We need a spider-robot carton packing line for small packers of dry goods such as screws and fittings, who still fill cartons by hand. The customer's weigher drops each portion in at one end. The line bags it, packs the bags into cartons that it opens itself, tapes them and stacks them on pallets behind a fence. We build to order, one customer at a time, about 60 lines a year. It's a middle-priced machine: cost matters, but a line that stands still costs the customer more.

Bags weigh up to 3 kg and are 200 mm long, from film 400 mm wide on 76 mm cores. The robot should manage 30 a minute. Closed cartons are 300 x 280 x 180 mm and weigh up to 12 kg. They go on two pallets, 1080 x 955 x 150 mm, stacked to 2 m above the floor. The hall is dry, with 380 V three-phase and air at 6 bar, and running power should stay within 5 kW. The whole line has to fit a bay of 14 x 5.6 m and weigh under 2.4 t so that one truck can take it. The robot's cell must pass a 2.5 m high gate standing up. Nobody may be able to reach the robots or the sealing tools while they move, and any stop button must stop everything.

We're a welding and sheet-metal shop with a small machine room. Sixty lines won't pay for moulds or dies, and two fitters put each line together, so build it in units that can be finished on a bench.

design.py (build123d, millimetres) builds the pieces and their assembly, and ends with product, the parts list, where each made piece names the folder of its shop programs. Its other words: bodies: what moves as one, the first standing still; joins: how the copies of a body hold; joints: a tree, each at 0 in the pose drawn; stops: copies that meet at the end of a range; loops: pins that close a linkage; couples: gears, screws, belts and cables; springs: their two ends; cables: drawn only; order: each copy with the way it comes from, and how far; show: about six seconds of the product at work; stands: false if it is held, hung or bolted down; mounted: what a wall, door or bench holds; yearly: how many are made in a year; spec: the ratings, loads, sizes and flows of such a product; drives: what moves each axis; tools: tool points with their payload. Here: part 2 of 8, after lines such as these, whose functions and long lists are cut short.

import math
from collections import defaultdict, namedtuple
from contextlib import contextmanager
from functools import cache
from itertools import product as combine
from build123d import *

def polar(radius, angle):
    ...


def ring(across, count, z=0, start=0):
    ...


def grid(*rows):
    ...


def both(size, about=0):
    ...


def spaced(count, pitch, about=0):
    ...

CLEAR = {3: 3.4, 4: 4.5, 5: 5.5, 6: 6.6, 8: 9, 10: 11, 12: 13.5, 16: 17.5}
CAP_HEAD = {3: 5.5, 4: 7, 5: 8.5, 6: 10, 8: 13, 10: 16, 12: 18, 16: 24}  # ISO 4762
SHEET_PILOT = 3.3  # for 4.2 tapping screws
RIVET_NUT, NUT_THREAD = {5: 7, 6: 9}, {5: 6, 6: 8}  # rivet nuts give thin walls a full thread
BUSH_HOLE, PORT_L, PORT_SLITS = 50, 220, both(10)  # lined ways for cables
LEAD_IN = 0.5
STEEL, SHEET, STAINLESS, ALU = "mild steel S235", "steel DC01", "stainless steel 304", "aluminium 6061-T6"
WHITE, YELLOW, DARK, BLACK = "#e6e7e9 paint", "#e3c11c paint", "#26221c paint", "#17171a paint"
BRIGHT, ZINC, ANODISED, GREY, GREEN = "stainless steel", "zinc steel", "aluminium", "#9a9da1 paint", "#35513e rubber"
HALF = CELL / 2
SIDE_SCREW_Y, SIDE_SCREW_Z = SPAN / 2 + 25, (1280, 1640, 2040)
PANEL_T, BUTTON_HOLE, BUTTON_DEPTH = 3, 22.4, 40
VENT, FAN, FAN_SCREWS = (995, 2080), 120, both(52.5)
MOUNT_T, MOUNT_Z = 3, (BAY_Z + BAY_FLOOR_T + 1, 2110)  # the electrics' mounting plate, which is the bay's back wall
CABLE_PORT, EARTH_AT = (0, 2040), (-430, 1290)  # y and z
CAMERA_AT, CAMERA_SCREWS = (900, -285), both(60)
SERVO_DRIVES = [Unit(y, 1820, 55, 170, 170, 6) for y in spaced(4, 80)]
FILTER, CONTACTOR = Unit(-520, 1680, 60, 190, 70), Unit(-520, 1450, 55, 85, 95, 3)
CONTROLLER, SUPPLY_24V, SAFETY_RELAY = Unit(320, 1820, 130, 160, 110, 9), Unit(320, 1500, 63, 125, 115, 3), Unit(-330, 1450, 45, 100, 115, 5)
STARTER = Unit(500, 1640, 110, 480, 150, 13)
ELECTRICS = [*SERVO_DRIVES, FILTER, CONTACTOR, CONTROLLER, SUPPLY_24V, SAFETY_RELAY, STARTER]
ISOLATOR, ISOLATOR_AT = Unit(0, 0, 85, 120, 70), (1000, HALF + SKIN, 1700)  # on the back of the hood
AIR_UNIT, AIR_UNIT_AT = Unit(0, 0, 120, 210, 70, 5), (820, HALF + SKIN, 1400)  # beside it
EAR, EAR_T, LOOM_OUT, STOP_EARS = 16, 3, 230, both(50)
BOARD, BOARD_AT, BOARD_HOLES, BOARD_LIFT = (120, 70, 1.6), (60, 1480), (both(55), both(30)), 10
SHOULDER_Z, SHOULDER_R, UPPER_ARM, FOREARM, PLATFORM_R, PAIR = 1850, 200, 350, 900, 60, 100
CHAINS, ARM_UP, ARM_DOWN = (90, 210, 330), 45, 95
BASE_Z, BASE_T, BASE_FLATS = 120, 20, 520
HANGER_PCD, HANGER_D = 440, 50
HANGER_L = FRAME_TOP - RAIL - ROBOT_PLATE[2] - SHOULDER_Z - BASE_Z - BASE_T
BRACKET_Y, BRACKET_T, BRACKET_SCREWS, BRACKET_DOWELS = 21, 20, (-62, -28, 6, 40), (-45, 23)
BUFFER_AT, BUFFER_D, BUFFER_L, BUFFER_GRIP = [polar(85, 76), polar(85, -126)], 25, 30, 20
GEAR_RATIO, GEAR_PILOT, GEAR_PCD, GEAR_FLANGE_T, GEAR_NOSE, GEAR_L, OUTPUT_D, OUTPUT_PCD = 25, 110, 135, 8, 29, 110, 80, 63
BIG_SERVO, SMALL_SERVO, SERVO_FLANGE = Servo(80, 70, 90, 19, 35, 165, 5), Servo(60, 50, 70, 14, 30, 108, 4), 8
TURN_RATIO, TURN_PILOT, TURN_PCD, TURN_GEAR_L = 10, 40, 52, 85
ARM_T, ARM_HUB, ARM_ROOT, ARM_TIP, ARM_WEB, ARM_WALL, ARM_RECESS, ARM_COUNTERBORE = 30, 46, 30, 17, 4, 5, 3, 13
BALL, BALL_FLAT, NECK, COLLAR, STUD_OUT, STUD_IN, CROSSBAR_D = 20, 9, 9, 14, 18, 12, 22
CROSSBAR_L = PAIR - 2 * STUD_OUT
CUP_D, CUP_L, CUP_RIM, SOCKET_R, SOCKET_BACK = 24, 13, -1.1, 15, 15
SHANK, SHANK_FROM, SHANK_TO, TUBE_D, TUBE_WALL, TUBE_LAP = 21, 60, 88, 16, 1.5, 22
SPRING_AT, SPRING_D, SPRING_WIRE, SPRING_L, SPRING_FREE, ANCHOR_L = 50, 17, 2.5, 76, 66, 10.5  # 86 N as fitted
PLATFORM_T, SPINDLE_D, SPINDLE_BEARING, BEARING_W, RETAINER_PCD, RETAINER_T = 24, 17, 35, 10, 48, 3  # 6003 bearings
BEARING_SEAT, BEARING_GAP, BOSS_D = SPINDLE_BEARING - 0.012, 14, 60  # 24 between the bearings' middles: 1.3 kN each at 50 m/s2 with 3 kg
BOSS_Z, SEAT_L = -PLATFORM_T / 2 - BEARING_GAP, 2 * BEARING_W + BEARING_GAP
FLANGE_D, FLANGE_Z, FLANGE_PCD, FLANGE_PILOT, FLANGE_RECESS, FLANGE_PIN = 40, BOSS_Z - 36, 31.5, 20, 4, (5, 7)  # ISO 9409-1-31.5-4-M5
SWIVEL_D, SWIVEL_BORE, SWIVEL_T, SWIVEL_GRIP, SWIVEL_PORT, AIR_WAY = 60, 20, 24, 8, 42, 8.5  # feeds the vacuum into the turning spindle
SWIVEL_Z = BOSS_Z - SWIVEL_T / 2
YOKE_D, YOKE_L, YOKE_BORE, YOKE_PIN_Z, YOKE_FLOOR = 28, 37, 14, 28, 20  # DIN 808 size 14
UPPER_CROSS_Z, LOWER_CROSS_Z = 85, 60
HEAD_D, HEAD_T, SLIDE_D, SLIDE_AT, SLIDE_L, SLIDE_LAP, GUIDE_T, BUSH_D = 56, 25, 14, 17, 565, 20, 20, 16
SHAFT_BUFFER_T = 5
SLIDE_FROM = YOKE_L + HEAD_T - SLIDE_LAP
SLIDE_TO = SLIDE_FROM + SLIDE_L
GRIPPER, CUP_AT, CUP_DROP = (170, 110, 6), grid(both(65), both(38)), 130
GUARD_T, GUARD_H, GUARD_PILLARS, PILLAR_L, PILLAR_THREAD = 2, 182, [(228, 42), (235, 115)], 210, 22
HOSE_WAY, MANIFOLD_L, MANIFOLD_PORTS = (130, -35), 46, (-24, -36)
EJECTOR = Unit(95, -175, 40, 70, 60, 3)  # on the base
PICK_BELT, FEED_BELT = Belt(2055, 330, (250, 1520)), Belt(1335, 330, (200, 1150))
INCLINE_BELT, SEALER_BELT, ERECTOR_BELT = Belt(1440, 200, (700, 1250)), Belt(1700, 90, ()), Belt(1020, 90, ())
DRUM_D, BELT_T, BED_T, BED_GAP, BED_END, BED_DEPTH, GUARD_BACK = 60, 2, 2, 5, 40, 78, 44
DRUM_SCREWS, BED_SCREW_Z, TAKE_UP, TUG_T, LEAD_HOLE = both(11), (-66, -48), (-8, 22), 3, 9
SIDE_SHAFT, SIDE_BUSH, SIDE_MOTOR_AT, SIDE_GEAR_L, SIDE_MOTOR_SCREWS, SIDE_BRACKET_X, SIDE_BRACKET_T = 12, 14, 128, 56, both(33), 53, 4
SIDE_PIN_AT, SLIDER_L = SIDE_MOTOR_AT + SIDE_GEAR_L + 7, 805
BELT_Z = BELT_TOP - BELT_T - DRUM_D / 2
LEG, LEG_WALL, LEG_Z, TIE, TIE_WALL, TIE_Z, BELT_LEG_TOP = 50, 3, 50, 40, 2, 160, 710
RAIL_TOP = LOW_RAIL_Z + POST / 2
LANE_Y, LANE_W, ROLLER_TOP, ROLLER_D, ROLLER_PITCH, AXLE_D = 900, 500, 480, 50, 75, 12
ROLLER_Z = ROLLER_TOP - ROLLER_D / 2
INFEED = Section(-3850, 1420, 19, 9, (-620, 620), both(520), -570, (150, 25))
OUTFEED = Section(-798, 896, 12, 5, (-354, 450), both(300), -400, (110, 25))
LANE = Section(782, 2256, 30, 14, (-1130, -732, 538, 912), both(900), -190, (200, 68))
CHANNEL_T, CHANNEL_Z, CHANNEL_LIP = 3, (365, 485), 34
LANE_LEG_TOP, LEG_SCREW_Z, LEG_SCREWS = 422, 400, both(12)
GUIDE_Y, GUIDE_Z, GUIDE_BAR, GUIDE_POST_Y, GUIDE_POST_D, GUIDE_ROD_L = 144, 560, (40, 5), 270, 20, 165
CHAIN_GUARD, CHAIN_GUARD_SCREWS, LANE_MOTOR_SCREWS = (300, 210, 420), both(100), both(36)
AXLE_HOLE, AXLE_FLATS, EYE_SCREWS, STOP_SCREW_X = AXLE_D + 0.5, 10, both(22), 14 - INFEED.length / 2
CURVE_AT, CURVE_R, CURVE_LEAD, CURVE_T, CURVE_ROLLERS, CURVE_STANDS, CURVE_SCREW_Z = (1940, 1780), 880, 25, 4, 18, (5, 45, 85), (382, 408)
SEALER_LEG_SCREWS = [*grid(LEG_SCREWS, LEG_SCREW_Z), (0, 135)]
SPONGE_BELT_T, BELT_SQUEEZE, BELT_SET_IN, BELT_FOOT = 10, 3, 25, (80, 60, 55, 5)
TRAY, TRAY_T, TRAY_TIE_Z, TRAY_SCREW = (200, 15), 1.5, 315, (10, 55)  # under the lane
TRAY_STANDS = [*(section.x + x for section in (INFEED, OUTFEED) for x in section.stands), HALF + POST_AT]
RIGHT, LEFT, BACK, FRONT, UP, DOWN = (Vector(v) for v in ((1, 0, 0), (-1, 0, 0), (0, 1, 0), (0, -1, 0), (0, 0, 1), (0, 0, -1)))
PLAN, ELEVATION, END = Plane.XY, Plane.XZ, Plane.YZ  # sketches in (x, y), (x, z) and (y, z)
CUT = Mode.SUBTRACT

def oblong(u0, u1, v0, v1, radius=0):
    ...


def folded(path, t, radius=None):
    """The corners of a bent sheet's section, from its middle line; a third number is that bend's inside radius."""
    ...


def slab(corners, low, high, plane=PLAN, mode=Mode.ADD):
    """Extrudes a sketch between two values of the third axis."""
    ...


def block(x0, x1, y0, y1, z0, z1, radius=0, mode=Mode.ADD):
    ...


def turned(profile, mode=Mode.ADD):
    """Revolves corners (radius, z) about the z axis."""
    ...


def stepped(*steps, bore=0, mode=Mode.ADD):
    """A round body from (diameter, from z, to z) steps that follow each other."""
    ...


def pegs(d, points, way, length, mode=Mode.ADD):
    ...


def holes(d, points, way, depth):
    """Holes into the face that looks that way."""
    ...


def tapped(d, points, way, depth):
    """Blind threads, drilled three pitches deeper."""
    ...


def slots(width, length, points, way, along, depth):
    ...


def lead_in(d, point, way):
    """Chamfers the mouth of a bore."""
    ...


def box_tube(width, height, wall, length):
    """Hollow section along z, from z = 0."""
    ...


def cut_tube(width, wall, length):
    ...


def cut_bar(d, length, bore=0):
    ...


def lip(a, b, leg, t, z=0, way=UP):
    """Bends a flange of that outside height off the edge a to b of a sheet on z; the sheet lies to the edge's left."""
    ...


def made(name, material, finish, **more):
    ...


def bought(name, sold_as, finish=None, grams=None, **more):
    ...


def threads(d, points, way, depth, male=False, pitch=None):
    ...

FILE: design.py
# ---- Electrics: each unit stands on z = 0, its height along y
def ears(unit):
    return grid(0, both(unit.height / 2 + EAR / 2), EAR_T)


def sockets(unit):
    return grid(0, spaced(unit.plugs, unit.height / unit.plugs), unit.depth)


def rear_entry():
    holes(BUSH_HOLE + 2, [(0, 0, 0)], DOWN, 10)


def cased(unit, from_behind=False):
    """A case with two fixing ears and a row of sockets down its face."""
    with BuildPart() as case:
        block(*both(unit.width / 2), *both(unit.height / 2), 0, unit.depth - 8, 2)
        block(*both(min(unit.width / 2 - 4, 20)), *both(unit.height / 2 + EAR), 0, EAR_T, 3)
        holes(CLEAR[5], ears(unit), UP, EAR_T)
        with Locations(*sockets(unit)):
            Box(0.5 * unit.width, 0.6 * unit.height / unit.plugs, 8, align=(Align.CENTER, Align.CENTER, Align.MAX))
        if from_behind:
            rear_entry()
    return case.part


@bought("Shoulder drive", "servo drive 750 W, 380 V, 3.5 A rated, 10 A peak, EtherCAT, safe torque off", "#2b2d31 plastic", 1400)
def make_shoulder_drive():
    return cased(SERVO_DRIVES[0])


@bought("Isolator", "enclosed lockable main switch with circuit breaker, three poles and neutral, 400 V 16 A", "#d9d9d4 plastic", 450)
def make_isolator():
    with BuildPart() as switch:
        block(*both(ISOLATOR.width / 2), *both(ISOLATOR.height / 2), 0, ISOLATOR.depth - 24, 6)
        block(-20, 20, *both(ISOLATOR.height / 2 + EAR), 0, EAR_T, 3)
        holes(CLEAR[4], ears(ISOLATOR), UP, EAR_T)
        pegs(60, [(0, 0, 0)], UP, ISOLATOR.depth - 16)
        block(-5, 5, -28, 28, 0, ISOLATOR.depth, 4)
        rear_entry()
    return switch.part


@bought("Air unit", "air service unit 6 bar, 24 V: lockable shut-off, filter regulator, dump valve and one 5/2 valve", "#55585c plastic", 1500)
def make_air_unit():
    return cased(AIR_UNIT, from_behind=True)


@bought("Mains filter", "mains filter for three phases and neutral, 480 V 16 A", ZINC, 900)
def make_mains_filter():
    return cased(FILTER)


@bought("Contactor", "four-pole safety contactor 400 V 18 A, coil 24 V", "#55585c plastic", 500)
def make_contactor():
    return cased(CONTACTOR)


@bought("Controller", "motion controller 24 V 25 W, with conveyor tracking, I/O and junction modules for five EtherCAT branches", "#3b4048 plastic", 1550)
def make_controller():
    return cased(CONTROLLER)


@bought("Power supply", "power supply 380 V to 24 V 10 A", ANODISED, 1000)
def make_power_supply():
    return cased(SUPPLY_24V)


@bought("Safety relay", "two-channel safety relay 24 V with reset and linking contacts", "#e8c21a plastic", 300)
def make_safety_relay():
    return cased(SAFETY_RELAY)


@bought("Line starter", "drive rack 380 V with eight 200 W inverters and four fused feeders with neutral, EtherCAT", "#4a4e55 plastic", 6500)
def make_line_starter():
    return cased(STARTER)


@made("Mounting plate", "galvanised steel DX51D", ZINC)
def make_mounting_plate():
    face = HALF + MOUNT_T
    with BuildPart() as plate:
        slab(oblong(*both(SIDE_SCREW_Y + 20), *MOUNT_Z, 5), HALF, face, END)
        holes(CLEAR[6], grid(face, both(SIDE_SCREW_Y), SIDE_SCREW_Z), RIGHT, MOUNT_T)
        slots(BUSH_HOLE, PORT_L, [(face, *CABLE_PORT)], RIGHT, BACK, MOUNT_T)
        holes(RIVET_NUT[5], [(face, u.y, u.z + dz) for u in ELECTRICS for _, dz, _ in ears(u)], RIGHT, MOUNT_T)
        holes(3, [(face, BOARD_AT[0] + y, BOARD_AT[1] + z) for y, z in grid(*BOARD_HOLES)], RIGHT, MOUNT_T)
    return plate.part


@made("Output board", "FR4", "green")
def make_output_board():
    with BuildPart() as board:
        block(*both(BOARD[0] / 2), *both(BOARD[1] / 2), 0, BOARD[2])
        holes(3.2, grid(*BOARD_HOLES, BOARD[2]), UP, BOARD[2])
    return board.part


@bought("Board pillar", "hexagon pillar M3x10, male and female", "brass", 2, threads=threads(3, [(0, 0, 0)], UP, 6, male=True) + threads(3, [(0, 0, BOARD_LIFT)], UP, 7))
def make_board_pillar():
    with BuildPart() as pillar:
        slab([polar(3.1, 60 * k) for k in range(6)], 0, BOARD_LIFT)
        pegs(3, [(0, 0, 0)], DOWN, 6)
        holes(3, [(0, 0, BOARD_LIFT)], UP, 7)
    return pillar.part


PANEL_THREAD = threads(22, [(0, 0, 0)], UP, 16, male=True, pitch=1.5)


@bought("Push button", "push button 22 mm, 24 V", "#c8cacc plastic", 30, threads=PANEL_THREAD)
def make_push_button():
    with BuildPart() as button:
        stepped((20, -BUTTON_DEPTH, -16), (22, -16, 0), (29, 0, 8), (21, 8, 10))
    return button.part


@bought("Stop button", "emergency stop button 22 mm, 24 V, two break contacts", "#8a3a34 plastic", 60, threads=PANEL_THREAD)
def make_stop_button():
    with BuildPart() as button:
        turned([(0, -BUTTON_DEPTH), (10, -BUTTON_DEPTH), (10, -16), (11, -16), (11, 0), (15, 0), (15, 10), (10, 10), (10, 18), (20, 20), (20, 30, 6), (0, 30)])
    return button.part


@bought("Stop station", "emergency stop button in a case, 24 V, two break contacts", "#e3c11c plastic", 220)
def make_stop_station():
    with BuildPart() as box:
        block(-24, 24, -38, 38, 0, 50, 5)
        block(-12, 12, *both(STOP_EARS[1] + 10), 0, EAR_T, 4)
        turned([(0, 50), (10, 50), (10, 60), (20, 62), (20, 72, 6), (0, 72)])
        holes(CLEAR[6], grid(0, STOP_EARS, EAR_T), UP, EAR_T)
    return box.part


@bought("Cable gland", "cable gland M22x1.5", "black plastic", 20, threads=PANEL_THREAD)
def make_cable_gland():
    with BuildPart() as gland:
        stepped((22, -16, 0), (30, 0, 6), (26, 6, 20), bore=13)
    return gland.part


@bought("Panel nut", "lock nut M22x1.5", "black plastic", 4, threads=threads(22, [(0, 0, 6)], UP, 6, pitch=1.5))
def make_panel_nut():
    with BuildPart() as nut:
        slab([polar(16, 60 * k) for k in range(6)], 0, 6)
        holes(22, [(0, 0, 6)], UP, 6)
    return nut.part


FAN_FIXINGS = [(d, d, 0) for d in FAN_SCREWS]


@bought("Fan", "filter fan 120 mm with dust mat, IP54, 24 V 5 W", "black plastic", 220, threads=threads(4, FAN_FIXINGS, DOWN, 16))
def make_fan():
    with BuildPart() as fan:
        block(*both(FAN / 2), *both(FAN / 2), 0, 25, 6)
        holes(FAN - 6, [(0, 0, 25)], UP, 23)
        pegs(42, [(0, 0, 2)], UP, 21)
        with Locations((0, 0, 12)), PolarLocations(38, 7):
            Box(40, 22, 2, rotation=(35, 0, 0))
        holes(4, FAN_FIXINGS, DOWN, 16)
    return fan.part


@bought("Camera", "smart camera 24 V 12 W with lens and ring light", "black plastic", 700)
def make_camera():
    with BuildPart() as camera:
        block(-72, 72, -50, 50, 0, 4, 8)
        stepped((36, -18, -10), (88, -10, 0), (44, 0, 40))
        block(-30, 30, -30, 30, 40, 110, 5)
        holes(CLEAR[5], grid(CAMERA_SCREWS, 0, 4), UP, 4)
    return camera.part


# ---- Delta robot: base and drives
def base_points(points, z, turn=0):
    """Points (x, y) of one chain, in all three."""
    return [tuple((Rot(Z=chain + turn) * Pos(*p, z)).position) for chain in CHAINS for p in points]


@made("Delta base", ALU, ANODISED)
def make_delta_base():
    middle = BRACKET_Y + BRACKET_T / 2
    with BuildPart() as base:
        slab([(*polar(BASE_FLATS / math.sqrt(3), 60 * k), 30) for k in range(6)], 0, BASE_T)
        holes(TURN_PILOT, [(0, 0, BASE_T)], UP, BASE_T)
        holes(CLEAR[5], ring(TURN_PCD, 4, BASE_T, 45), UP, BASE_T)
        holes(CLEAR[16], ring(HANGER_PCD, 3, BASE_T, 30), UP, BASE_T)
        holes(CLEAR[8], base_points([(SHOULDER_R + x, middle) for x in BRACKET_SCREWS], BASE_T), UP, BASE_T)
        holes(6, base_points([(SHOULDER_R + x, middle) for x in BRACKET_DOWELS], BASE_T), UP, BASE_T)
        holes(CLEAR[6], base_points(GUARD_PILLARS, BASE_T, 60), UP, BASE_T)
        holes(BUSH_HOLE, base_points([HOSE_WAY], BASE_T), UP, BASE_T)
        holes(5, [(EJECTOR.y, EJECTOR.z + y, BASE_T) for _, y, _ in ears(EJECTOR)], UP, BASE_T)
    return base.part


@made("Hanger", ALU, ANODISED)
def make_hanger():
    with BuildPart() as hanger:
        stepped((HANGER_D, 0, HANGER_L), bore=CLEAR[16])
        chamfer(hanger.edges().filter_by(GeomType.CIRCLE).sort_by(SortBy.RADIUS)[2:], 1)
    return hanger.part


@made("Drive bracket", ALU, ANODISED)
def make_drive_bracket():
    """Lies flat: x radial, y up, z away from the motor."""
    with BuildPart() as bracket:
        slab([(-73, BASE_Z), (-73, -86, 25), (73, -86, 45), (73, 60, 30), (55, BASE_Z)], 0, BRACKET_T)
        holes(GEAR_PILOT, [(0, 0, BRACKET_T)], UP, BRACKET_T)
        lead_in(GEAR_PILOT, (0, 0, 0), DOWN)
        holes(5, ring(GEAR_PCD, 8, BRACKET_T, 22.5), UP, BRACKET_T)
        holes(8, [(*p, BRACKET_T) for p in BUFFER_AT], UP, BRACKET_T)
        tapped(8, grid(BRACKET_SCREWS, BASE_Z, BRACKET_T / 2), BACK, 18)
        holes(6, grid(BRACKET_DOWELS, BASE_Z, BRACKET_T / 2), BACK, 14)
    return bracket.part


@bought("Arm buffer", "polyurethane buffer sleeve 25x30 with steel core", "#d8842a plastic", 22)
def make_arm_buffer():
    with BuildPart() as buffer:
        stepped((BUFFER_D, 0, BUFFER_L), bore=8.4)
        holes(CAP_HEAD[8] + 1, [(0, 0, BUFFER_L)], UP, BUFFER_L - BUFFER_GRIP)
    return buffer.part


def servo_case(s):
    """Flange on z = 0, shaft toward -z, sockets for power and encoder on +y."""
    half, cap = s.frame / 2, s.length - 0.35 * s.frame
    with BuildPart() as case:
        block(*both(half), *both(half), 0, SERVO_FLANGE, 5)
        pegs(s.pilot, [(0, 0, 0)], DOWN, 3)
        slab([polar(half / math.cos(math.radians(22.5)) - 6, 22.5 + 45 * k) for k in range(8)], SERVO_FLANGE, cap)
        pegs(0.8 * s.frame, [(0, 0, cap)], UP, s.length - cap)
        block(-11, 11, 0, half + 12, cap - 34, cap - 10, 2)
        block(-9, 9, 0, half + 8, cap + 2, cap + 18, 2)
        stepped((s.shaft + 0.1, -3, 14), (s.frame / 2 + 1, 14, 0.55 * s.length), (s.shaft + 0.1, 0.55 * s.length, cap), mode=CUT)
        holes(CLEAR[s.screw], ring(s.pcd, 4, SERVO_FLANGE, 45), UP, SERVO_FLANGE)
    return case.part


def servo_rotor(s):
    with BuildPart() as rotor:
        stepped((s.shaft, -s.shaft_l, 14.1), (s.frame / 2, 14.1, 0.55 * s.length - 0.1), (s.shaft, 0.55 * s.length - 0.1, s.length - 0.35 * s.frame - 1))
    return rotor.part


SHOULDER_MOTOR = "AC servo motor 750 W 380 V, 2.39 N m, 3000 rpm, with 24 V brake and 23-bit absolute encoder"
TURN_MOTOR = "AC servo motor 400 W 380 V, 1.27 N m, 3000 rpm, with 23-bit absolute encoder"
SHOULDER_GEAR = "flange planetary reducer size 110, 25:1, tapered roller output bearings, sealed"
TURN_GEAR = "planetary reducer size 60, 10:1, sealed"


@bought("Shoulder motor", SHOULDER_MOTOR, BLACK, 2600)
def make_shoulder_motor():
    return servo_case(BIG_SERVO)


@bought("Shoulder rotor", SHOULDER_MOTOR, "steel", 800)
def make_shoulder_rotor():
    return servo_rotor(BIG_SERVO)


@bought("Turn motor", TURN_MOTOR, BLACK, 1000)
def make_turn_motor():
    return servo_case(SMALL_SERVO)


@bought("Turn rotor", TURN_MOTOR, "steel", 300)
def make_turn_rotor():
    return servo_rotor(SMALL_SERVO)


def motor_seat(s, z):
    """The square adapter at the back of a reducer."""
    block(*both(s.frame / 2), *both(s.frame / 2), z - 30, z, 5)
    holes(s.pilot + 0.04, [(0, 0, z)], UP, 4)
    holes(s.screw, ring(s.pcd, 4, z, 45), UP, 15)


@bought("Shoulder gear case", SHOULDER_GEAR, "#6f7378 paint", 3900, threads=threads(5, ring(BIG_SERVO.pcd, 4, GEAR_L, 45), UP, 15))
def make_shoulder_gear_case():
    with BuildPart() as case:
        stepped((104, -23, -10), (GEAR_PILOT - 0.02, -10, 0), (145, 0, GEAR_FLANGE_T), (118, GEAR_FLANGE_T, 66), (76, 66, GEAR_L - 30))
        motor_seat(BIG_SERVO, GEAR_L)
        stepped((OUTPUT_D + 0.1, -23, -8), (92, -8, 50), (20.1, 50, 62), (44, 62, GEAR_L), mode=CUT)
        holes(CLEAR[5], ring(GEAR_PCD, 8, GEAR_FLANGE_T, 22.5), UP, GEAR_FLANGE_T)
    return case.part


@bought("Shoulder gear output", SHOULDER_GEAR, "steel", 1700, threads=threads(6, ring(OUTPUT_PCD, 6, -GEAR_NOSE, 30), DOWN, 14))
def make_shoulder_gear_output():
    with BuildPart() as output:
        stepped((OUTPUT_D, -GEAR_NOSE, -7.9), (91, -7.9, 49.9))
        stepped((20.4, 8, 30), (30.4, 30, 50), mode=CUT)
        holes(6, ring(OUTPUT_PCD, 6, -GEAR_NOSE, 30), DOWN, 14)
        holes(6, [(OUTPUT_PCD / 2, 0, -GEAR_NOSE)], DOWN, 8)
    return output.part


@bought("Shoulder gear input", SHOULDER_GEAR, "steel", 300)
def make_shoulder_gear_input():
    with BuildPart() as sun:
        stepped((20, 9, 31), (30, 31, 49.9), (20, 49.9, 62.1), (40, 62.1, GEAR_L - 6))
        holes(BIG_SERVO.shaft, [(0, 0, GEAR_L)], UP, BIG_SERVO.shaft_l + 1)
    return sun.part


@bought("Turn gear case", TURN_GEAR, "#6f7378 paint", 650, threads=threads(5, ring(TURN_PCD, 4, 0, 45), DOWN, 12) + threads(4, ring(SMALL_SERVO.pcd, 4, TURN_GEAR_L, 45), UP, 15))
def make_turn_gear_case():
    with BuildPart() as case:
        stepped((TURN_PILOT - 0.02, -3, 0), (60, 0, TURN_GEAR_L - 30))
        motor_seat(SMALL_SERVO, TURN_GEAR_L)
        stepped((17.1, -3, 16), (42, 16, 42), (12.1, 42, 48), (32, 48, TURN_GEAR_L), mode=CUT)
        holes(5, ring(TURN_PCD, 4, 0, 45), DOWN, 12)
    return case.part


@bought("Turn gear output", TURN_GEAR, "steel", 250)
def make_turn_gear_output():
    cross = UPPER_CROSS_Z - BASE_Z - BASE_T
    with BuildPart() as output:
        stepped((YOKE_BORE - 0.02, cross + YOKE_FLOOR, cross + YOKE_L), (17, cross + YOKE_L, 16.1), (41, 16.1, 41.9))
        holes(18.4, [(0, 0, 42)], UP, 16)
        holes(5, [(YOKE_BORE / 2, 0, cross + YOKE_PIN_Z)], RIGHT, YOKE_BORE)
    return output.part


@bought("Turn gear input", TURN_GEAR, "steel", 100)
def make_turn_gear_input():
    with BuildPart() as sun:
        stepped((18, 27, 41.9), (12, 41.9, 48.1), (28, 48.1, TURN_GEAR_L - 6))
        holes(SMALL_SERVO.shaft, [(0, 0, TURN_GEAR_L)], UP, SMALL_SERVO.shaft_l + 1)
    return sun.part


@made("Drive guard", "aluminium 5052-H32", ANODISED)
def make_drive_guard():
    """A third of the slotted cover round the drives: x runs midway between two chains."""
    corners = [tuple((Rot(Z=-60) * Pos(*p)).position)[:2] for p in ((290, 62), (290, 320))]
    corners += [(x, -y) for x, y in corners[::-1]]
    with BuildPart() as guard:
        slab(corners, 0, GUARD_T)
        for a, b in zip(corners, corners[1:]):
            run = (Vector(b) - Vector(a)).normalized() * 3
            lip(tuple(Vector(a) + run)[:2], tuple(Vector(b) - run)[:2], GUARD_H, GUARD_T)
        holes(CLEAR[6], [(*p, GUARD_T) for p in GUARD_PILLARS], UP, GUARD_T)
        slots(8, 110, grid(spaced(4, 24, 330), 0, GUARD_T), UP, BACK, GUARD_T)
    return guard.part


@made("Guard pillar", ALU, ANODISED)
def make_guard_pillar():
    """Hangs the delta's guards, and ties the incline's sides."""
    with BuildPart() as pillar:
        stepped((16, 0, PILLAR_L))
        tapped(6, [(0, 0, 0)], DOWN, PILLAR_THREAD)
        tapped(6, [(0, 0, PILLAR_L)], UP, PILLAR_THREAD)
    return pillar.part


@bought("Ejector", "vacuum ejector 24 V 2 W with suction and blow-off valves and vacuum switch", "#3b6fb0 plastic", 400)
def make_ejector():
    return cased(EJECTOR)


# ---- Delta robot: arms
@made("Upper arm", ALU, ANODISED)
def make_upper_arm():
    """x toward the elbow, z away from the reducer."""
    edge = lambda x: ARM_ROOT + (ARM_TIP - 2 - ARM_ROOT) * (x - ARM_HUB) / (UPPER_ARM - ARM_HUB)
    with BuildPart() as arm:
        with BuildSketch(Plane.XY.offset(-ARM_T / 2)) as plan:
            Circle(ARM_HUB)
            Polygon((0, -edge(0)), (UPPER_ARM, -edge(UPPER_ARM)), (UPPER_ARM, edge(UPPER_ARM)), (0, edge(0)), align=None)
            with Locations((UPPER_ARM, 0)):
                Circle(ARM_TIP)
            fillet([v for v in plan.vertices() if abs(v.Y) > 1], 30)
        extrude(amount=ARM_T)
        for x0, x1 in ((56, 138), (143, 228), (233, 322)):
            bay = [(x, side * (edge(x) - ARM_WALL), 6.5) for x, side in ((x0, -1), (x1, -1), (x1, 1), (x0, 1))]
            slab(bay, ARM_WEB / 2, ARM_T / 2, mode=CUT)
            slab(bay, -ARM_T / 2, -ARM_WEB / 2, mode=CUT)
        holes(40, [(0, 0, ARM_T / 2)], UP, ARM_T)
        holes(OUTPUT_D + 0.03, [(0, 0, -ARM_T / 2)], DOWN, ARM_RECESS)
        lead_in(OUTPUT_D + 0.03, (0, 0, -ARM_T / 2), DOWN)
        holes(CLEAR[6], ring(OUTPUT_PCD, 6, ARM_T / 2, 30), UP, ARM_T)
        holes(11, ring(OUTPUT_PCD, 6, ARM_T / 2, 30), UP, ARM_COUNTERBORE)
        holes(6, [(OUTPUT_PCD / 2, 0, ARM_T / 2)], UP, ARM_T)
        holes(CROSSBAR_D, [(UPPER_ARM, 0, ARM_T / 2)], UP, ARM_T)
        lead_in(CROSSBAR_D, (UPPER_ARM, 0, ARM_T / 2), UP)
        holes(5, [(UPPER_ARM, ARM_TIP, 0)], BACK, 2 * ARM_TIP)
    return arm.part


@made("Crossbar", "aluminium 7075-T6", ANODISED)
def make_crossbar():
    end, r = CROSSBAR_L / 2, CROSSBAR_D / 2 + 0.015
    with BuildPart() as bar:
        turned([(0, -end), (9, -end), (r, -ARM_T / 2), (r, ARM_T / 2), (9, end), (0, end)])
        tapped(8, [(0, 0, end)], UP, STUD_IN + 2)
        tapped(8, [(0, 0, -end)], DOWN, STUD_IN + 2)
        holes(5, [(0, r, 0)], BACK, 2 * r)
    return bar.part


@made("Ball stud", "stainless steel 420", BRIGHT, threads=threads(8, [(0, 0, -STUD_OUT - 2.5)], UP, STUD_IN - 2.5, male=True))
def make_ball_stud():
    with BuildPart() as stud:
        Sphere(BALL / 2 - 0.02)
        turned([(0, -STUD_OUT - STUD_IN), (3.2, -STUD_OUT - STUD_IN), (4, 0.8 - STUD_OUT - STUD_IN), (4, -STUD_OUT - 2.5), (3.1, -STUD_OUT - 2.5), (3.1, -STUD_OUT),
                (COLLAR / 2, -STUD_OUT), (COLLAR / 2, 4 - STUD_OUT), (NECK / 2, 4 - STUD_OUT, 1.5), (NECK / 2, 0), (0, 0)])
        fillet(stud.edges().filter_by(GeomType.CIRCLE).filter_by_position(Axis.Z, -BALL / 2, -BALL / 2 + 2), 1.5)
        split(bisect_by=Plane.XY.offset(BALL_FLAT), keep=Keep.BOTTOM)
        with Locations(*grid(both(COLLAR / 2 + 1), 0, 2 - STUD_OUT)):
            Box(4, COLLAR, 4, mode=CUT)  # spanner flats, 12 across
    return stud.part


@made("Socket", ALU, ANODISED)
def make_socket():
    """The ball's centre is the origin; x runs along the rod, z toward the back of the cup."""
    with BuildPart() as socket:
        with BuildSketch(Plane.XY.offset(CUP_RIM)) as plan:
            Circle(SOCKET_R)
            Polygon((0, -7), (SHANK_FROM - 8, -7), (SHANK_FROM, -SHANK / 2), (SHANK_FROM, SHANK / 2), (SHANK_FROM - 8, 7), (0, 7), align=None)
            fillet([v for v in plan.vertices() if abs(v.Y) > 1 and v.X < SHANK_FROM], 10)
        extrude(amount=SHANK / 2 - CUP_RIM)
        pegs(2 * SOCKET_R, [(0, 0, CUP_RIM)], UP, SOCKET_BACK - CUP_RIM)
        block(SHANK_FROM, SHANK_TO, *both(SHANK / 2), *both(SHANK / 2))
        holes(CUP_D, [(0, 0, CUP_RIM)], DOWN, CUP_L)
        holes(4.5, [(0, 0, SOCKET_BACK)], UP, SOCKET_BACK)  # to push a worn cup out
        holes(4, [(SPRING_AT, 0, SHANK / 2)], UP, SHANK)
        holes(TUBE_D + 0.1, [(SHANK_TO, 0, 0)], RIGHT, TUBE_LAP)
    return socket.part


@made("Socket cup", "acetal (POM)", "white plastic")
def make_socket_cup():
    with BuildPart() as cup:
        turned([(0, CUP_RIM), (CUP_D / 2 + 0.04, CUP_RIM), (CUP_D / 2 + 0.04, CUP_RIM + CUP_L - LEAD_IN), (CUP_D / 2 - LEAD_IN, CUP_RIM + CUP_L), (0, CUP_RIM + CUP_L)])
        Sphere(BALL / 2, mode=CUT)
        holes(7.5, [(0, 0, CUP_RIM + CUP_L)], UP, CUP_L)
    return cup.part


@bought("Forearm tube", "carbon fibre tube 16x1.5, cut to length", "#8d9094 plastic", 82, material="carbon fibre")
def make_forearm_tube():
    with BuildPart() as tube:
        stepped((TUBE_D, SHANK_TO - TUBE_LAP, FOREARM - SHANK_TO + TUBE_LAP), bore=TUBE_D - 2 * TUBE_WALL)
    return tube.part


@bought("Spring anchor", "screw-in spring anchor M4 with flat eye", BRIGHT, 3, threads=threads(4, [(0, 0, 0)], UP, 8, male=True))
def make_spring_anchor():
    with BuildPart() as anchor:
        with Locations((0, 0, ANCHOR_L + 1)):
            Sphere(SPRING_D / 2 - SPRING_WIRE)
            Box(2.5, SPRING_D, SPRING_D, mode=Mode.INTERSECT)
        stepped((4, -8, 0), (7, 0, 3), (4, 3, ANCHOR_L - 2))
        holes(SPRING_WIRE + 1, [(2, 0, ANCHOR_L + 1)], RIGHT, 4)  # the eye for the hook
    return anchor.part


@made("Rod spring", STAINLESS, BRIGHT)
def make_rod_spring():
    with BuildPart() as spring:
        stepped((SPRING_D, 0, SPRING_L), bore=SPRING_D - 2 * SPRING_WIRE)
    return spring.part


# ---- Delta robot: platform, telescopic shaft and gripper
@made("Platform", ALU, ANODISED)
def make_platform():
    top, end = PLATFORM_T / 2, CROSSBAR_L / 2
    wing = [(25, -17, 6.5), (PLATFORM_R - 10, -17, 6.5), (PLATFORM_R - 10, -end, 2), (PLATFORM_R + 10, -end, 2)]
    wing += [(x, -y, r) for x, y, r in wing[::-1]]
    with BuildPart() as platform:
        slab([(*tuple((Rot(Z=chain) * Pos(x, y)).position)[:2], r) for chain in CHAINS for x, y, r in wing[1:-1] + [(*polar(BOSS_D / 2, 60), 6.5)]], -top, top)
        stepped((BOSS_D, BOSS_Z, -top))
        holes(BEARING_SEAT, [(0, 0, top)], UP, SEAT_L)  # one seat for both bearings, between its floor and the retainer
        lead_in(BEARING_SEAT, (0, 0, top), UP)
        holes(SPINDLE_BEARING - 4, [(0, 0, top)], UP, top - BOSS_Z)
        tapped(4, ring(RETAINER_PCD, 3, top, CHAINS[0]), UP, 15)
        tapped(4, ring(RETAINER_PCD, 3, BOSS_Z, CHAINS[0]), DOWN, 10)
        for chain, side in combine(CHAINS, (-1, 1)):
            place = Rot(Z=chain)
            tapped(8, [(place * Pos(PLATFORM_R, side * end)).position], (place * Pos(0, side)).position, STUD_IN + 2)
    return platform.part

@bought("Spindle bearing inner", "BEARING 6003")
def make_spindle_bearing_inner():
    with BuildPart() as inner:
        stepped((22.8, 0, BEARING_W), bore=SPINDLE_D)
    return inner.part


@bought("Spindle bearing outer", "BEARING 6003")
def make_spindle_bearing_outer():
    with BuildPart() as outer:
        stepped((SPINDLE_BEARING, 0, BEARING_W), bore=23)
    return outer.part


@bought("Inner spacer", "ground bearing spacer 17 x 22 x 14", "steel", 16)
def make_inner_spacer():
    return cut_bar(22, BEARING_GAP, SPINDLE_D + 0.2)


@made("Bearing retainer", STAINLESS, BRIGHT)
def make_bearing_retainer():
    with BuildPart() as retainer:
        stepped((RETAINER_PCD + 12, 0, RETAINER_T), bore=SPINDLE_BEARING - 4)
        holes(CLEAR[4], ring(RETAINER_PCD, 3, RETAINER_T, CHAINS[0]), UP, RETAINER_T)
    return retainer.part


@made("Spindle", "stainless steel 303", BRIGHT, threads=threads(SPINDLE_D, [(0, 0, LOWER_CROSS_Z - YOKE_L)], UP, 9, male=True, pitch=1))
def make_spindle():
    top, seat, stub = PLATFORM_T / 2, SPINDLE_D + 0.01, LOWER_CROSS_Z - YOKE_L
    with BuildPart() as spindle:
        stepped((FLANGE_D, FLANGE_Z, FLANGE_Z + 10), (SWIVEL_BORE, FLANGE_Z + 10, top - SEAT_L), (seat, top - SEAT_L, top - 0.5),
                (SPINDLE_D - 1.5, top - 0.5, top + 1.5), (SPINDLE_D, top + 1.5, stub), (YOKE_BORE - 0.02, stub, LOWER_CROSS_Z - YOKE_FLOOR - 0.5))
        holes(5, ring(FLANGE_PCD, 4, FLANGE_Z, 45), DOWN, 10)
        holes(FLANGE_PIN[0], [(FLANGE_PCD / 2, 0, FLANGE_Z)], DOWN, FLANGE_PIN[1])
        holes(FLANGE_PILOT, [(0, 0, FLANGE_Z)], DOWN, FLANGE_RECESS)
        holes(10, [(0, 0, FLANGE_Z)], DOWN, FLANGE_RECESS + 12)
        holes(AIR_WAY, [(0, 0, FLANGE_Z)], DOWN, SWIVEL_Z - FLANGE_Z + 8)
        holes(5.5, [(SWIVEL_BORE / 2, 0, SWIVEL_Z)], RIGHT, SWIVEL_BORE)
        holes(5, [(YOKE_BORE / 2, 0, LOWER_CROSS_Z - YOKE_PIN_Z)], RIGHT, YOKE_BORE)
    return spindle.part


@bought("Air swivel", "rotary air feed collar for a shaft of 20, with two seals and an 8 mm push-in port", ANODISED, 130)
def make_air_swivel():
    low, high = both(SWIVEL_T / 2)
    with BuildPart() as swivel:
        stepped((SWIVEL_D, low, high), bore=SWIVEL_BORE + 0.06)
        pegs(14, [(0, -SWIVEL_PORT, 0)], BACK, SWIVEL_PORT - SWIVEL_D / 2 + 2)
        stepped((SWIVEL_BORE + 6, -4, 4), mode=CUT)
        holes(8.2, [(0, -SWIVEL_PORT, 0)], FRONT, SWIVEL_PORT)
        holes(CLEAR[4], ring(RETAINER_PCD, 3, low, CHAINS[0]), DOWN, SWIVEL_T)
        holes(CAP_HEAD[4] + 1, ring(RETAINER_PCD, 3, low, CHAINS[0]), DOWN, SWIVEL_T - SWIVEL_GRIP)
    return swivel.part


@bought("Spindle nut", "self-locking bearing nut GUK M17x1", "steel", 18, threads=threads(SPINDLE_D, [(0, 0, 8.7)], UP, 8.7, pitch=1))
def make_spindle_nut():
    with BuildPart() as nut:
        stepped((22, 0, 2), (28, 2, 8.7), bore=SPINDLE_D)
        with Locations((0, 0, 6)), PolarLocations(14, 4):
            Box(4, 4, 8, mode=CUT)
    return nut.part


UNIVERSAL = "universal joint DIN 808, bore 14, needle bearings"


@bought("Joint yoke", UNIVERSAL, "steel", 70)
def make_joint_yoke():
    """The cross's centre is the origin; the ears' pins lie along y."""
    with BuildPart() as yoke:
        slab([(-6, YOKE_L), (-6, -6, 5.9), (6, -6, 5.9), (6, YOKE_L)], *both(YOKE_D / 2 - 1.5), ELEVATION)
        block(-7, 7, -8.5, 8.5, -7, 17, mode=CUT)
        stepped((YOKE_D, 17, YOKE_L))
        holes(YOKE_BORE, [(0, 0, YOKE_L)], UP, YOKE_L - YOKE_FLOOR)
        holes(7, [(0, YOKE_D / 2, 0)], BACK, YOKE_D)
        holes(5, [(YOKE_D / 2, 0, YOKE_PIN_Z)], RIGHT, YOKE_D)
    return yoke.part


@bought("Joint cross", UNIVERSAL, "steel", 20)
def make_joint_cross():
    with BuildPart() as cross:
        for way in (RIGHT, BACK):
            pegs(6.95, [way * -12.5], way, 25)
        block(-8.45, 8.45, -8.45, 8.45, -4.5, 4.5, 3.5)
    return cross.part


@made("Shaft head", "aluminium 7075-T6", ANODISED)
def make_shaft_head():
    """Measured from the cross of its universal joint."""
    with BuildPart() as head:
        turned([(0, YOKE_FLOOR + 0.5), (YOKE_BORE / 2 - LEAD_IN, YOKE_FLOOR + 0.5), (YOKE_BORE / 2 - 0.01, YOKE_FLOOR + 1), (YOKE_BORE / 2 - 0.01, YOKE_L), (YOKE_D / 2, YOKE_L),
                (HEAD_D / 2, YOKE_L + 3), (HEAD_D / 2, YOKE_L + HEAD_T), (0, YOKE_L + HEAD_T)])
        holes(SLIDE_D + 0.1, ring(2 * SLIDE_AT, 2, YOKE_L + HEAD_T, 45), UP, SLIDE_LAP)
        holes(5, [(YOKE_BORE / 2, 0, YOKE_PIN_Z)], RIGHT, YOKE_BORE)
    return head.part


@made("Shaft guide", ALU, ANODISED)
def make_shaft_guide():
    with BuildPart() as guide:
        stepped((HEAD_D, 0, GUIDE_T))
        holes(SLIDE_D + 0.1, ring(2 * SLIDE_AT, 2, GUIDE_T, 45), UP, GUIDE_T)
        holes(BUSH_D, ring(2 * SLIDE_AT, 2, GUIDE_T, 135), UP, GUIDE_T)
    return guide.part


@bought("Slide rod", "roll-wrapped and ground carbon fibre tube 14x1.5, cut to length", "#55585c plastic", 52, material="carbon fibre")
def make_slide_rod():
    with BuildPart() as rod:
        stepped((SLIDE_D, SLIDE_FROM, SLIDE_TO), bore=SLIDE_D - 3)
    return rod.part


@bought("Slide bush", "polymer plain bush 14x16x20", "#d9c87a plastic", 1, material="acetal (POM)")
def make_slide_bush():
    with BuildPart() as bush:
        stepped((BUSH_D + 0.04, 0, GUIDE_T), bore=SLIDE_D + 0.08)
    return bush.part


@bought("Shaft buffer", "polyurethane buffer ring 14 x 22 x 5", "#d8842a plastic", 1.3, material="rubber")
def make_shaft_buffer():
    return cut_bar(22, SHAFT_BUFFER_T, SLIDE_D - 0.1)


@made("Gripper plate", ALU, ANODISED)
def make_gripper_plate():
    length, width, t = GRIPPER
    with BuildPart() as plate:
        block(*both(length / 2), *both(width / 2), 0, t, 18)
        block(-40, 40, 28, width, 0, t, 12, CUT)
        block(-40, 40, -width, -28, 0, t, 12, CUT)
        holes(FLANGE_PILOT, [(0, 0, t)], UP, t)
        holes(FLANGE_PIN[0], [(FLANGE_PCD / 2, 0, t)], UP, t)
        holes(CLEAR[5], ring(FLANGE_PCD, 4, t, 45), UP, t)
        holes(CLEAR[10], [(*p, t) for p in CUP_AT], UP, t)
    return plate.part


@bought("Suction cup", "bellows suction cup 50, silicone, on a sprung stem M10 with push-in port", "#e9e9e6 plastic", 60, threads=threads(10, [(0, 0, 18)], UP, 18, male=True))
def make_suction_cup():
    tip = -CUP_DROP
    with BuildPart() as cup:
        turned([(0, 18), (5, 18), (5, 0), (9, 0), (9, -30), (5, -30), (5, tip + 50), (11, tip + 50), (11, tip + 36), (21, tip + 30), (13, tip + 24), (21, tip + 18), (13, tip + 11),
                (25, tip), (23, tip), (3, tip + 12), (3, -12), (0, -12)])
        pegs(11, [(0, 0, -18)], RIGHT, 20)
        holes(6.2, [(20, 0, -18)], RIGHT, 20)
    return cup.part


@bought("Cup nut", "ISO7040 M10")
def make_cup_nut():
    with BuildPart() as nut:
        slab([polar(9.2, 60 * k) for k in range(6)], 0, 8.4)
        stepped((15, 8.4, 11.4))
        holes(10, [(0, 0, 11.4)], UP, 11.4)
    return nut.part


@bought("Vacuum manifold", "push-in distributor, body 20 f7, hollow M10 stud with sealing ring, four 6 mm outlets", "#3b6fb0 plastic", 30, threads=threads(10, [(0, 0, 10)], UP, 10, male=True))
def make_vacuum_manifold():
    """Its body centres the gripper plate on the flange."""
    with BuildPart() as manifold:
        stepped((FLANGE_PILOT - 0.03, -MANIFOLD_L, 0), (10, 0, 10))
        holes(6.5, [(0, 0, 10)], UP, MANIFOLD_L + 4)
        holes(6.2, grid(0, 10, MANIFOLD_PORTS), BACK, 20)
    return manifold.part


# ---- Belt conveyors
def inside(belt):
    """Half the width between a bed's sides."""
    return belt.width / 2 + BED_GAP


def drum_holes(belt, bushed=False):
    side = inside(belt) + BED_T
    for y, way in ((-side, FRONT), (side, BACK)):
        holes(SIDE_BUSH if bushed else LEAD_HOLE, [(0, y, 0)], way, BED_T)
        if not bushed:
            holes(CLEAR[6], grid(DRUM_SCREWS, y, 0), way, BED_T)
        slots(CLEAR[8], CLEAR[8] + TAKE_UP[1] - TAKE_UP[0], [(belt.length + sum(TAKE_UP) / 2, y, 0)], way, RIGHT, BED_T)


def belt_bed(belt):
    """Slider bed and both sides from one sheet."""
    side, top = inside(belt) + BED_T / 2, DRUM_D / 2 - 0.2 - BED_T / 2
    with BuildPart() as bed:
        slab(folded([(-side, -BED_DEPTH), (-side, top), (side, top), (side, -BED_DEPTH)], BED_T), -BED_END, belt.length + BED_END, END)
        for x in (-BED_END, belt.length - BED_END - 4):
            block(x, x + 2 * BED_END + 4, *both(belt.width), DRUM_D / 2 - 8, DRUM_D, mode=CUT)
        drum_holes(belt)
        holes(CLEAR[6], grid(belt.stands, belt.width, BED_SCREW_Z), BACK, 2 * belt.width)
    return bed.part


def belt_guard(belt):
    """A channel round a side belt, open toward the carton."""
    side, back = inside(belt) + BED_T / 2, BED_T / 2 - GUARD_BACK
    with BuildPart() as guard:
        slab(folded([(-side, 22), (-side, back), (side, back), (side, 22)], BED_T), -BED_END, belt.length + BED_END, END)
        drum_holes(belt, bushed=True)
    return guard.part


@made("Belt slider", SHEET, WHITE)
def make_belt_slider():
    """Closes a channel behind the carrying run, so that the belt presses on the carton along its whole length"""
    side, top = inside(SEALER_BELT) - BED_T / 2, DRUM_D / 2 - 0.2 - BED_T / 2
    with BuildPart() as slider:
        slab(folded([(-side, 8), (-side, top), (side, top), (side, 8)], BED_T), *both(SLIDER_L / 2), END)
    return slider.part


def endless(length, inner, t, width):
    with BuildPart() as loop:
        with BuildSketch(Plane.XZ), Locations((length / 2, 0)):
            SlotCenterToCenter(length, inner + 2 * t)
            SlotCenterToCenter(length, inner, mode=CUT)
        extrude(amount=width / 2, both=True)
    return loop.part


def drum_core(belt, d):
    """The part of a drum that stands still, along z."""
    end = inside(belt)
    with BuildPart() as core:
        stepped((d, -end, 14 - end), (d + 12, 14 - end, end - 14), (d, end - 14, end))
        for way in (UP, DOWN):
            holes(*((6, grid(DRUM_SCREWS, 0, way.Z * end)) if d > 20 else (8, [way * end])), way, 14)
    return core.part


def drum_shell(belt, d):
    end = inside(belt)
    with BuildPart() as shell:
        stepped((DRUM_D, 2 - end, end - 2))
        stepped((d + 0.1, -end, 13.9 - end), (DRUM_D - 6, 13.9 - end, end - 13.9), (d + 0.1, end - 13.9, end), mode=CUT)
    return shell.part


def drum_threads(belt, d, xs):
    return [t for way in (UP, DOWN) for t in threads(d, grid(xs, 0, way.Z * inside(belt)), way, 14)]


WIDE_DRUM, NARROW_DRUM = (f"drum motor 60 x {b.width + 6}, 380 V {watts} W, with planetary gear and encoder" for b, watts in ((PICK_BELT, 120), (INCLINE_BELT, 80)))
WIDE_IDLER, NARROW_IDLER, SIDE_IDLER = (f"crowned idler drum 60 x {b.width + 6} with sealed bearings" for b in (PICK_BELT, INCLINE_BELT, SEALER_BELT))


@bought("Wide drum stator", WIDE_DRUM, "steel", 3000, threads=drum_threads(PICK_BELT, 6, DRUM_SCREWS))
def make_wide_drum_stator():
    return drum_core(PICK_BELT, 38)


@bought("Wide drum shell", WIDE_DRUM, BRIGHT, 1500)
def make_wide_drum_shell():
    return drum_shell(PICK_BELT, 38)


@bought("Wide idler axle", WIDE_IDLER, "steel", 750, threads=drum_threads(PICK_BELT, 8, 0))
def make_wide_idler_axle():
    return drum_core(PICK_BELT, 17)


@bought("Wide idler shell", WIDE_IDLER, BRIGHT, 1400)
def make_wide_idler_shell():
    return drum_shell(PICK_BELT, 17)


@bought("Narrow drum stator", NARROW_DRUM, "steel", 1600, threads=drum_threads(INCLINE_BELT, 6, DRUM_SCREWS))
def make_narrow_drum_stator():
    return drum_core(INCLINE_BELT, 38)


@bought("Narrow drum shell", NARROW_DRUM, BRIGHT, 800)
def make_narrow_drum_shell():
    return drum_shell(INCLINE_BELT, 38)


@bought("Narrow idler axle", NARROW_IDLER, "steel", 400, threads=drum_threads(INCLINE_BELT, 8, 0))
def make_narrow_idler_axle():
    return drum_core(INCLINE_BELT, 17)


@bought("Narrow idler shell", NARROW_IDLER, BRIGHT, 750)
def make_narrow_idler_shell():
    return drum_shell(INCLINE_BELT, 17)


@made("Side drum", ALU, ANODISED)
def make_side_drum():
    end = inside(SEALER_BELT) - 2
    with BuildPart() as drum:
        stepped((DRUM_D, -end, end), bore=SIDE_SHAFT)
        holes(5, [(DRUM_D / 2, 0, 0)], RIGHT, DRUM_D)
    return drum.part


@made("Drum shaft", "stainless steel 303", BRIGHT)
def make_drum_shaft():
    """From the drum's middle; z runs toward the gear motor."""
    with BuildPart() as shaft:
        stepped((SIDE_SHAFT, -inside(SEALER_BELT) - 6, SIDE_PIN_AT + 7))
        holes(5, grid(SIDE_SHAFT / 2, 0, (0, SIDE_PIN_AT)), RIGHT, SIDE_SHAFT)
    return shaft.part


@bought("Drum bush", "flanged sintered bronze bush 12 x 14 x 8", "bronze", 5)
def make_drum_bush():
    with BuildPart() as bush:
        stepped((SIDE_BUSH + 0.03, -6, 0), (20, 0, 1.8), bore=SIDE_SHAFT + 0.05)
    return bush.part


@made("Motor bracket", STEEL, GREY)
def make_motor_bracket():
    """Measured as the drum shaft is."""
    root, foot = inside(SEALER_BELT) + BED_T, SIDE_MOTOR_AT - SIDE_BRACKET_T
    with BuildPart() as bracket:
        slab(folded([(SIDE_BRACKET_X, root), (SIDE_BRACKET_X, foot + SIDE_BRACKET_T / 2), (0, foot + SIDE_BRACKET_T / 2)], SIDE_BRACKET_T), -20, 20, ELEVATION)
        block(-22, 22, *both(SIDE_MOTOR_SCREWS[1] + 8), foot, SIDE_MOTOR_AT, 5)
        holes(SIDE_SHAFT + 4, [(0, 0, SIDE_MOTOR_AT)], UP, SIDE_BRACKET_T)
        holes(5, grid(0, SIDE_MOTOR_SCREWS, SIDE_MOTOR_AT), UP, SIDE_BRACKET_T)
    return bracket.part


SIDE_MOTOR = "right-angle gear motor 60 frame, 380 V 60 W, 12.5:1, with hollow shaft 12"


@bought("Side motor", SIDE_MOTOR, "#b8bbbf paint", 2300)
def make_side_motor():
    middle = SIDE_GEAR_L / 2 + 3
    with BuildPart() as motor:
        block(-25, 40, -25, 25, 0, SIDE_GEAR_L, 5)
        block(-22, 22, *both(SIDE_MOTOR_SCREWS[1] + 8), 0, 6, 5)
        pegs(60, [(35, 0, middle)], RIGHT, 120)
        stepped((20.1, 0, 12), (44, 12, SIDE_GEAR_L - 12), (20.1, SIDE_GEAR_L - 12, SIDE_GEAR_L), mode=CUT)
        holes(CLEAR[5], grid(0, SIDE_MOTOR_SCREWS, 6), UP, 6)
    return motor.part


@bought("Side motor hub", SIDE_MOTOR, "steel", 300)
def make_side_motor_hub():
    pin = SIDE_PIN_AT - SIDE_MOTOR_AT
    with BuildPart() as hub:
        stepped((20, 1, 12.1), (43, 12.1, SIDE_GEAR_L - 12.1), (20, SIDE_GEAR_L - 12.1, pin - 6), (28, pin - 6, pin + 7), bore=SIDE_SHAFT + 0.04)
        holes(5, [(14, 0, pin)], RIGHT, 28)
    return hub.part


@bought("Belt tug", "axle adjuster: eye for M8, jack screw M6 with end cap and self-locking nut", ZINC, 25)
def make_belt_tug():
    """Lies on a bed's side; its cap bears on the side's end, and its nut draws the idler out"""
    with BuildPart() as tug:
        stepped((20, 0, TUG_T))
        pegs(6, [(8.5, 0, 3.5)], RIGHT, BED_END + 6)
        block(BED_END, BED_END + 3, -9, 9, -BED_T, 9)
        slab([(y, 3.5 + z) for y, z in (polar(5.7, 60 * k) for k in range(6))], BED_END + 3, BED_END + 9, END)
        holes(8.4, [(0, 0, TUG_T)], UP, TUG_T)
    return tug.part


@bought("Side idler axle", SIDE_IDLER, "steel", 230, threads=drum_threads(SEALER_BELT, 8, 0))
def make_side_idler_axle():
    return drum_core(SEALER_BELT, 17)


@bought("Side idler shell", SIDE_IDLER, BRIGHT, 480)
def make_side_idler_shell():
    return drum_shell(SEALER_BELT, 17)


@bought("Lead grommet", "ribbed rubber grommet for a hole of 9 and a cable of 6", "black rubber", 0.5, material="rubber EPDM")
def make_lead_grommet():
    with BuildPart() as grommet:
        stepped((LEAD_HOLE, -BED_T, 0), (11, 0, 3), bore=6.2)
    return grommet.part


@made("Pick bed", SHEET, WHITE)
def make_pick_bed():
    return belt_bed(PICK_BELT)


@bought("Pick belt", f"laced two-ply rubber conveyor belt 2 x {PICK_BELT.width}", GREEN, material="rubber")
def make_pick_belt():
    return endless(PICK_BELT.length, DRUM_D, BELT_T, PICK_BELT.width)


@made("Feed bed", SHEET, WHITE)
def make_feed_bed():
    return belt_bed(FEED_BELT)


@bought("Feed belt", f"laced two-ply rubber conveyor belt 2 x {FEED_BELT.width}", GREEN, material="rubber")
def make_feed_belt():
    return endless(FEED_BELT.length, DRUM_D, BELT_T, FEED_BELT.width)


@made("Incline bed", SHEET, WHITE)
def make_incline_bed():
    return belt_bed(INCLINE_BELT)


@bought("Incline belt", f"laced rough-top rubber conveyor belt 2 x {INCLINE_BELT.width}", "#6c6e70 rubber", material="rubber")
def make_incline_belt():
    return endless(INCLINE_BELT.length, DRUM_D, BELT_T, INCLINE_BELT.width)


@made("Sealer bed", SHEET, WHITE)
def make_sealer_bed():
    return belt_guard(SEALER_BELT)


@bought("Sealer belt", f"laced two-ply rubber conveyor belt 2 x {SEALER_BELT.width}", GREEN, material="rubber")
def make_sealer_belt():
    return endless(SEALER_BELT.length, DRUM_D, BELT_T, SEALER_BELT.width)


@made("Erector bed", SHEET, GREY)
def make_erector_bed():
    return belt_guard(ERECTOR_BELT)


@bought("Erector belt", f"laced two-ply conveyor belt, {ERECTOR_BELT.width} wide, with a cover of sponge rubber 8", "#8b8e91 rubber", 900, material="rubber")
def make_erector_belt():
    return endless(ERECTOR_BELT.length, DRUM_D, SPONGE_BELT_T, ERECTOR_BELT.width)


# ---- Stands: a leg's screw holes face -y
def leg(bottom, top, screws):
    with BuildPart() as tube:
        box_tube(LEG, LEG, LEG_WALL, top - bottom)
        holes(RIVET_NUT[6], [(x, -LEG / 2, z - bottom) for x, z in screws], FRONT, LEG_WALL)
    return tube.part


@made("Belt leg", STEEL, WHITE)
def make_belt_leg():
    return leg(LEG_Z, BELT_LEG_TOP, [(0, BELT_Z + z) for z in BED_SCREW_Z])


@made("Short belt leg", STEEL, WHITE)
def make_short_belt_leg():
    return leg(RAIL_TOP, BELT_LEG_TOP, [(0, BELT_Z + z) for z in BED_SCREW_Z])


@made("Lane leg", STEEL, WHITE)
def make_lane_leg():
    """Drilled for the lane, the curve and the sealer."""
    return leg(LEG_Z, LANE_LEG_TOP, SEALER_LEG_SCREWS + grid(0, CURVE_SCREW_Z))


@made("Short lane leg", STEEL, WHITE)
def make_short_lane_leg():
    return leg(RAIL_TOP, LANE_LEG_TOP, grid(LEG_SCREWS, LEG_SCREW_Z))


@made("Belt tie", STEEL, WHITE)
def make_belt_tie():
    return cut_tube(TIE, TIE_WALL, 2 * (inside(FEED_BELT) - LEG))


@made("Lane tie", STEEL, WHITE)
def make_lane_tie():
    """Its two holes take the tray's screws, or vent it for welding."""
    length = LANE_W - 2 * LEG
    with BuildPart() as tie:
        box_tube(TIE, TIE, TIE_WALL, length)
        holes(SHEET_PILOT, [(-x, TIE / 2, length / 2 + y) for x, y in (TRAY_SCREW, (-TRAY_SCREW[0], -TRAY_SCREW[1]))], BACK, TIE_WALL)
    return tie.part


TRAY_SCREWS = [(x + side * TRAY_SCREW[0], side * TRAY_SCREW[1], TRAY_TIE_Z + TIE / 2 + TRAY_T) for x, side in grid(TRAY_STANDS, both(1))]


@bought("Cable tray", "galvanised cable tray 200 x 15, cut from a 6 m length", ZINC, material="galvanised steel DX51D")
def make_cable_tray():
    side, floor = (TRAY[0] - TRAY_T) / 2, TRAY_TIE_Z + TIE / 2
    with BuildPart() as tray:
        slab(folded([(-side, floor + TRAY[1]), (-side, floor + TRAY_T / 2), (side, floor + TRAY_T / 2), (side, floor + TRAY[1])], TRAY_T), TRAY_STANDS[0] - TIE / 2, TRAY_STANDS[-1] + TIE / 2, END)
        holes(CLEAR[4], TRAY_SCREWS, UP, TRAY_T)
    return tray.part


@made("Infeed brace", STEEL, WHITE)
def make_infeed_brace():
    return cut_tube(TIE, TIE_WALL, INFEED.stands[1] - INFEED.stands[0] - LEG)


@made("Outfeed brace", STEEL, WHITE)
def make_outfeed_brace():
    return cut_tube(TIE, TIE_WALL, OUTFEED.stands[1] - OUTFEED.stands[0] - LEG)


@made("Lane brace", STEEL, WHITE)
def make_lane_brace():
    return cut_tube(TIE, TIE_WALL, LANE.stands[-1] - LANE.stands[0] - LEG)


@bought("Tube foot", "levelling foot M12, base 76, with anchor holes and ribbed insert for tube 50x3", BRIGHT, 260)
def make_tube_foot():
    """Without the ribs that grip the tube"""
    with BuildPart() as foot:
        turned([(0, 0), (38, 0), (38, 6), (12, 18), (6, 22), (6, 36), (10, 36), (10, LEG_Z - 4), (0, LEG_Z - 4)])
        block(*both(LEG / 2), *both(LEG / 2), LEG_Z - 4, LEG_Z, 2 * LEG_WALL)
        block(*both(LEG / 2 - LEG_WALL), *both(LEG / 2 - LEG_WALL), LEG_Z, LEG_Z + 30, LEG_WALL)
        holes(CLEAR[8], grid(0, both(29), 18), UP, 18)
    return foot.part


# ---- Roller lane
def lane_channel(section):
    """The side on -y; turned round, it is the other side too."""
    web, out, (low, high), half = -(LANE_W + CHANNEL_T) / 2, -LANE_W / 2 - CHANNEL_LIP, CHANNEL_Z, section.length / 2
    driven = spaced(section.rollers, ROLLER_PITCH)[section.driven]
    screws = {side * (x + dx) for side in (-1, 1) for x, dx in grid(section.stands, LEG_SCREWS) + grid(driven, CHAIN_GUARD_SCREWS) if abs(x + dx) < half}
    with BuildPart() as channel:
        slab(folded([(out, low + CHANNEL_T / 2), (web, low + CHANNEL_T / 2), (web, high - CHANNEL_T / 2), (out, high - CHANNEL_T / 2)], CHANNEL_T), -half, half, END)
        holes(AXLE_HOLE, grid(spaced(section.rollers, ROLLER_PITCH), -LANE_W / 2, ROLLER_Z), BACK, CHANNEL_T)
        holes(CLEAR[6], grid(sorted(screws), -LANE_W / 2, LEG_SCREW_Z), BACK, CHANNEL_T)
        holes(RIVET_NUT[5], [(-section.eye + x, -GUIDE_POST_Y, high) for x in EYE_SCREWS], UP, CHANNEL_T)
        if section is INFEED:
            holes(RIVET_NUT[6], grid(both(STOP_SCREW_X), -GUIDE_POST_Y, high), UP, CHANNEL_T)
    return channel.part


def guide_bar(section):
    """Along z, against the flow; y is outward."""
    (height, t), (run, out), end = GUIDE_BAR, section.flare, section.length / 2 - 8
    with BuildPart() as bar:
        slab(folded([(t / 2, -end), (t / 2, end - run), (t / 2 + out, end)], t, 2 * t), *both(height / 2), END)
    return bar.part


@made("Infeed channel", STEEL, WHITE)
def make_infeed_channel():
    return lane_channel(INFEED)


@made("Outfeed channel", STEEL, WHITE)
def make_outfeed_channel():
    return lane_channel(OUTFEED)


@made("Lane channel", STEEL, WHITE)
def make_lane_channel():
    return lane_channel(LANE)


@made("Infeed guide", STAINLESS, BRIGHT)
def make_infeed_guide():
    return guide_bar(INFEED)


@made("Outfeed guide", STAINLESS, BRIGHT)
def make_outfeed_guide():
    return guide_bar(OUTFEED)


@made("Lane guide", STAINLESS, BRIGHT)
def make_lane_guide():
    return guide_bar(LANE)


@made("Guide rod", STAINLESS, BRIGHT)
def make_guide_rod():
    return cut_bar(12, GUIDE_ROD_L)


@made("Guide post", STEEL, WHITE)
def make_guide_post():
    eye = GUIDE_Z - CHANNEL_Z[1]
    with BuildPart() as post:
        stepped((GUIDE_POST_D, 0, eye + 20))
        holes(12.2, [(0, GUIDE_POST_D / 2, eye)], BACK, GUIDE_POST_D)
        holes(8, [(0, 0, eye + 20)], UP, 20)
    return post.part


@made("Carton stop", STEEL, WHITE)
def make_carton_stop():
    """Lies across the end of the lane, where the palletizer picks"""
    mid, face = CHANNEL_Z[1] + CHANNEL_T / 2, STOP_SCREW_X + 20
    with BuildPart() as stop:
        slab(folded([(-INFEED.length / 2, mid), (face, mid), (face, GUIDE_Z - 25)], CHANNEL_T), *both(LANE_W / 2 + CHANNEL_LIP), ELEVATION)
        holes(CLEAR[6], grid(STOP_SCREW_X, both(GUIDE_POST_Y), mid + CHANNEL_T / 2), UP, CHANNEL_T)
    return stop.part


@bought("Photo eye", "diffuse photoelectric sensor 24 V on a foot", "#b9bcc0 plastic", 40)
def make_photo_eye():
    with BuildPart() as eye:
        block(-31, 31, -10, 10, 0, EAR_T, 4)
        block(-10, 10, -12, 12, 0, 34, 2)
        holes(CLEAR[5], grid(EYE_SCREWS, 0, EAR_T), UP, EAR_T)
    return eye.part


@bought("Star knob", "star knob 40 with screw M8x20", "black plastic", 25, threads=threads(8, [(0, 0, 20)], UP, 20, male=True))
def make_star_knob():
    with BuildPart() as knob:
        stepped((8, 0, 20), (16, 20, 32), (40, 32, 44))
        holes(14, ring(48, 5, 44), UP, 12)
    return knob.part


def grooves(head):
    for z in head.grooves:
        stepped((2 * ROLLER_D, *both(head.groove / 2, z)), bore=head.d, mode=CUT)
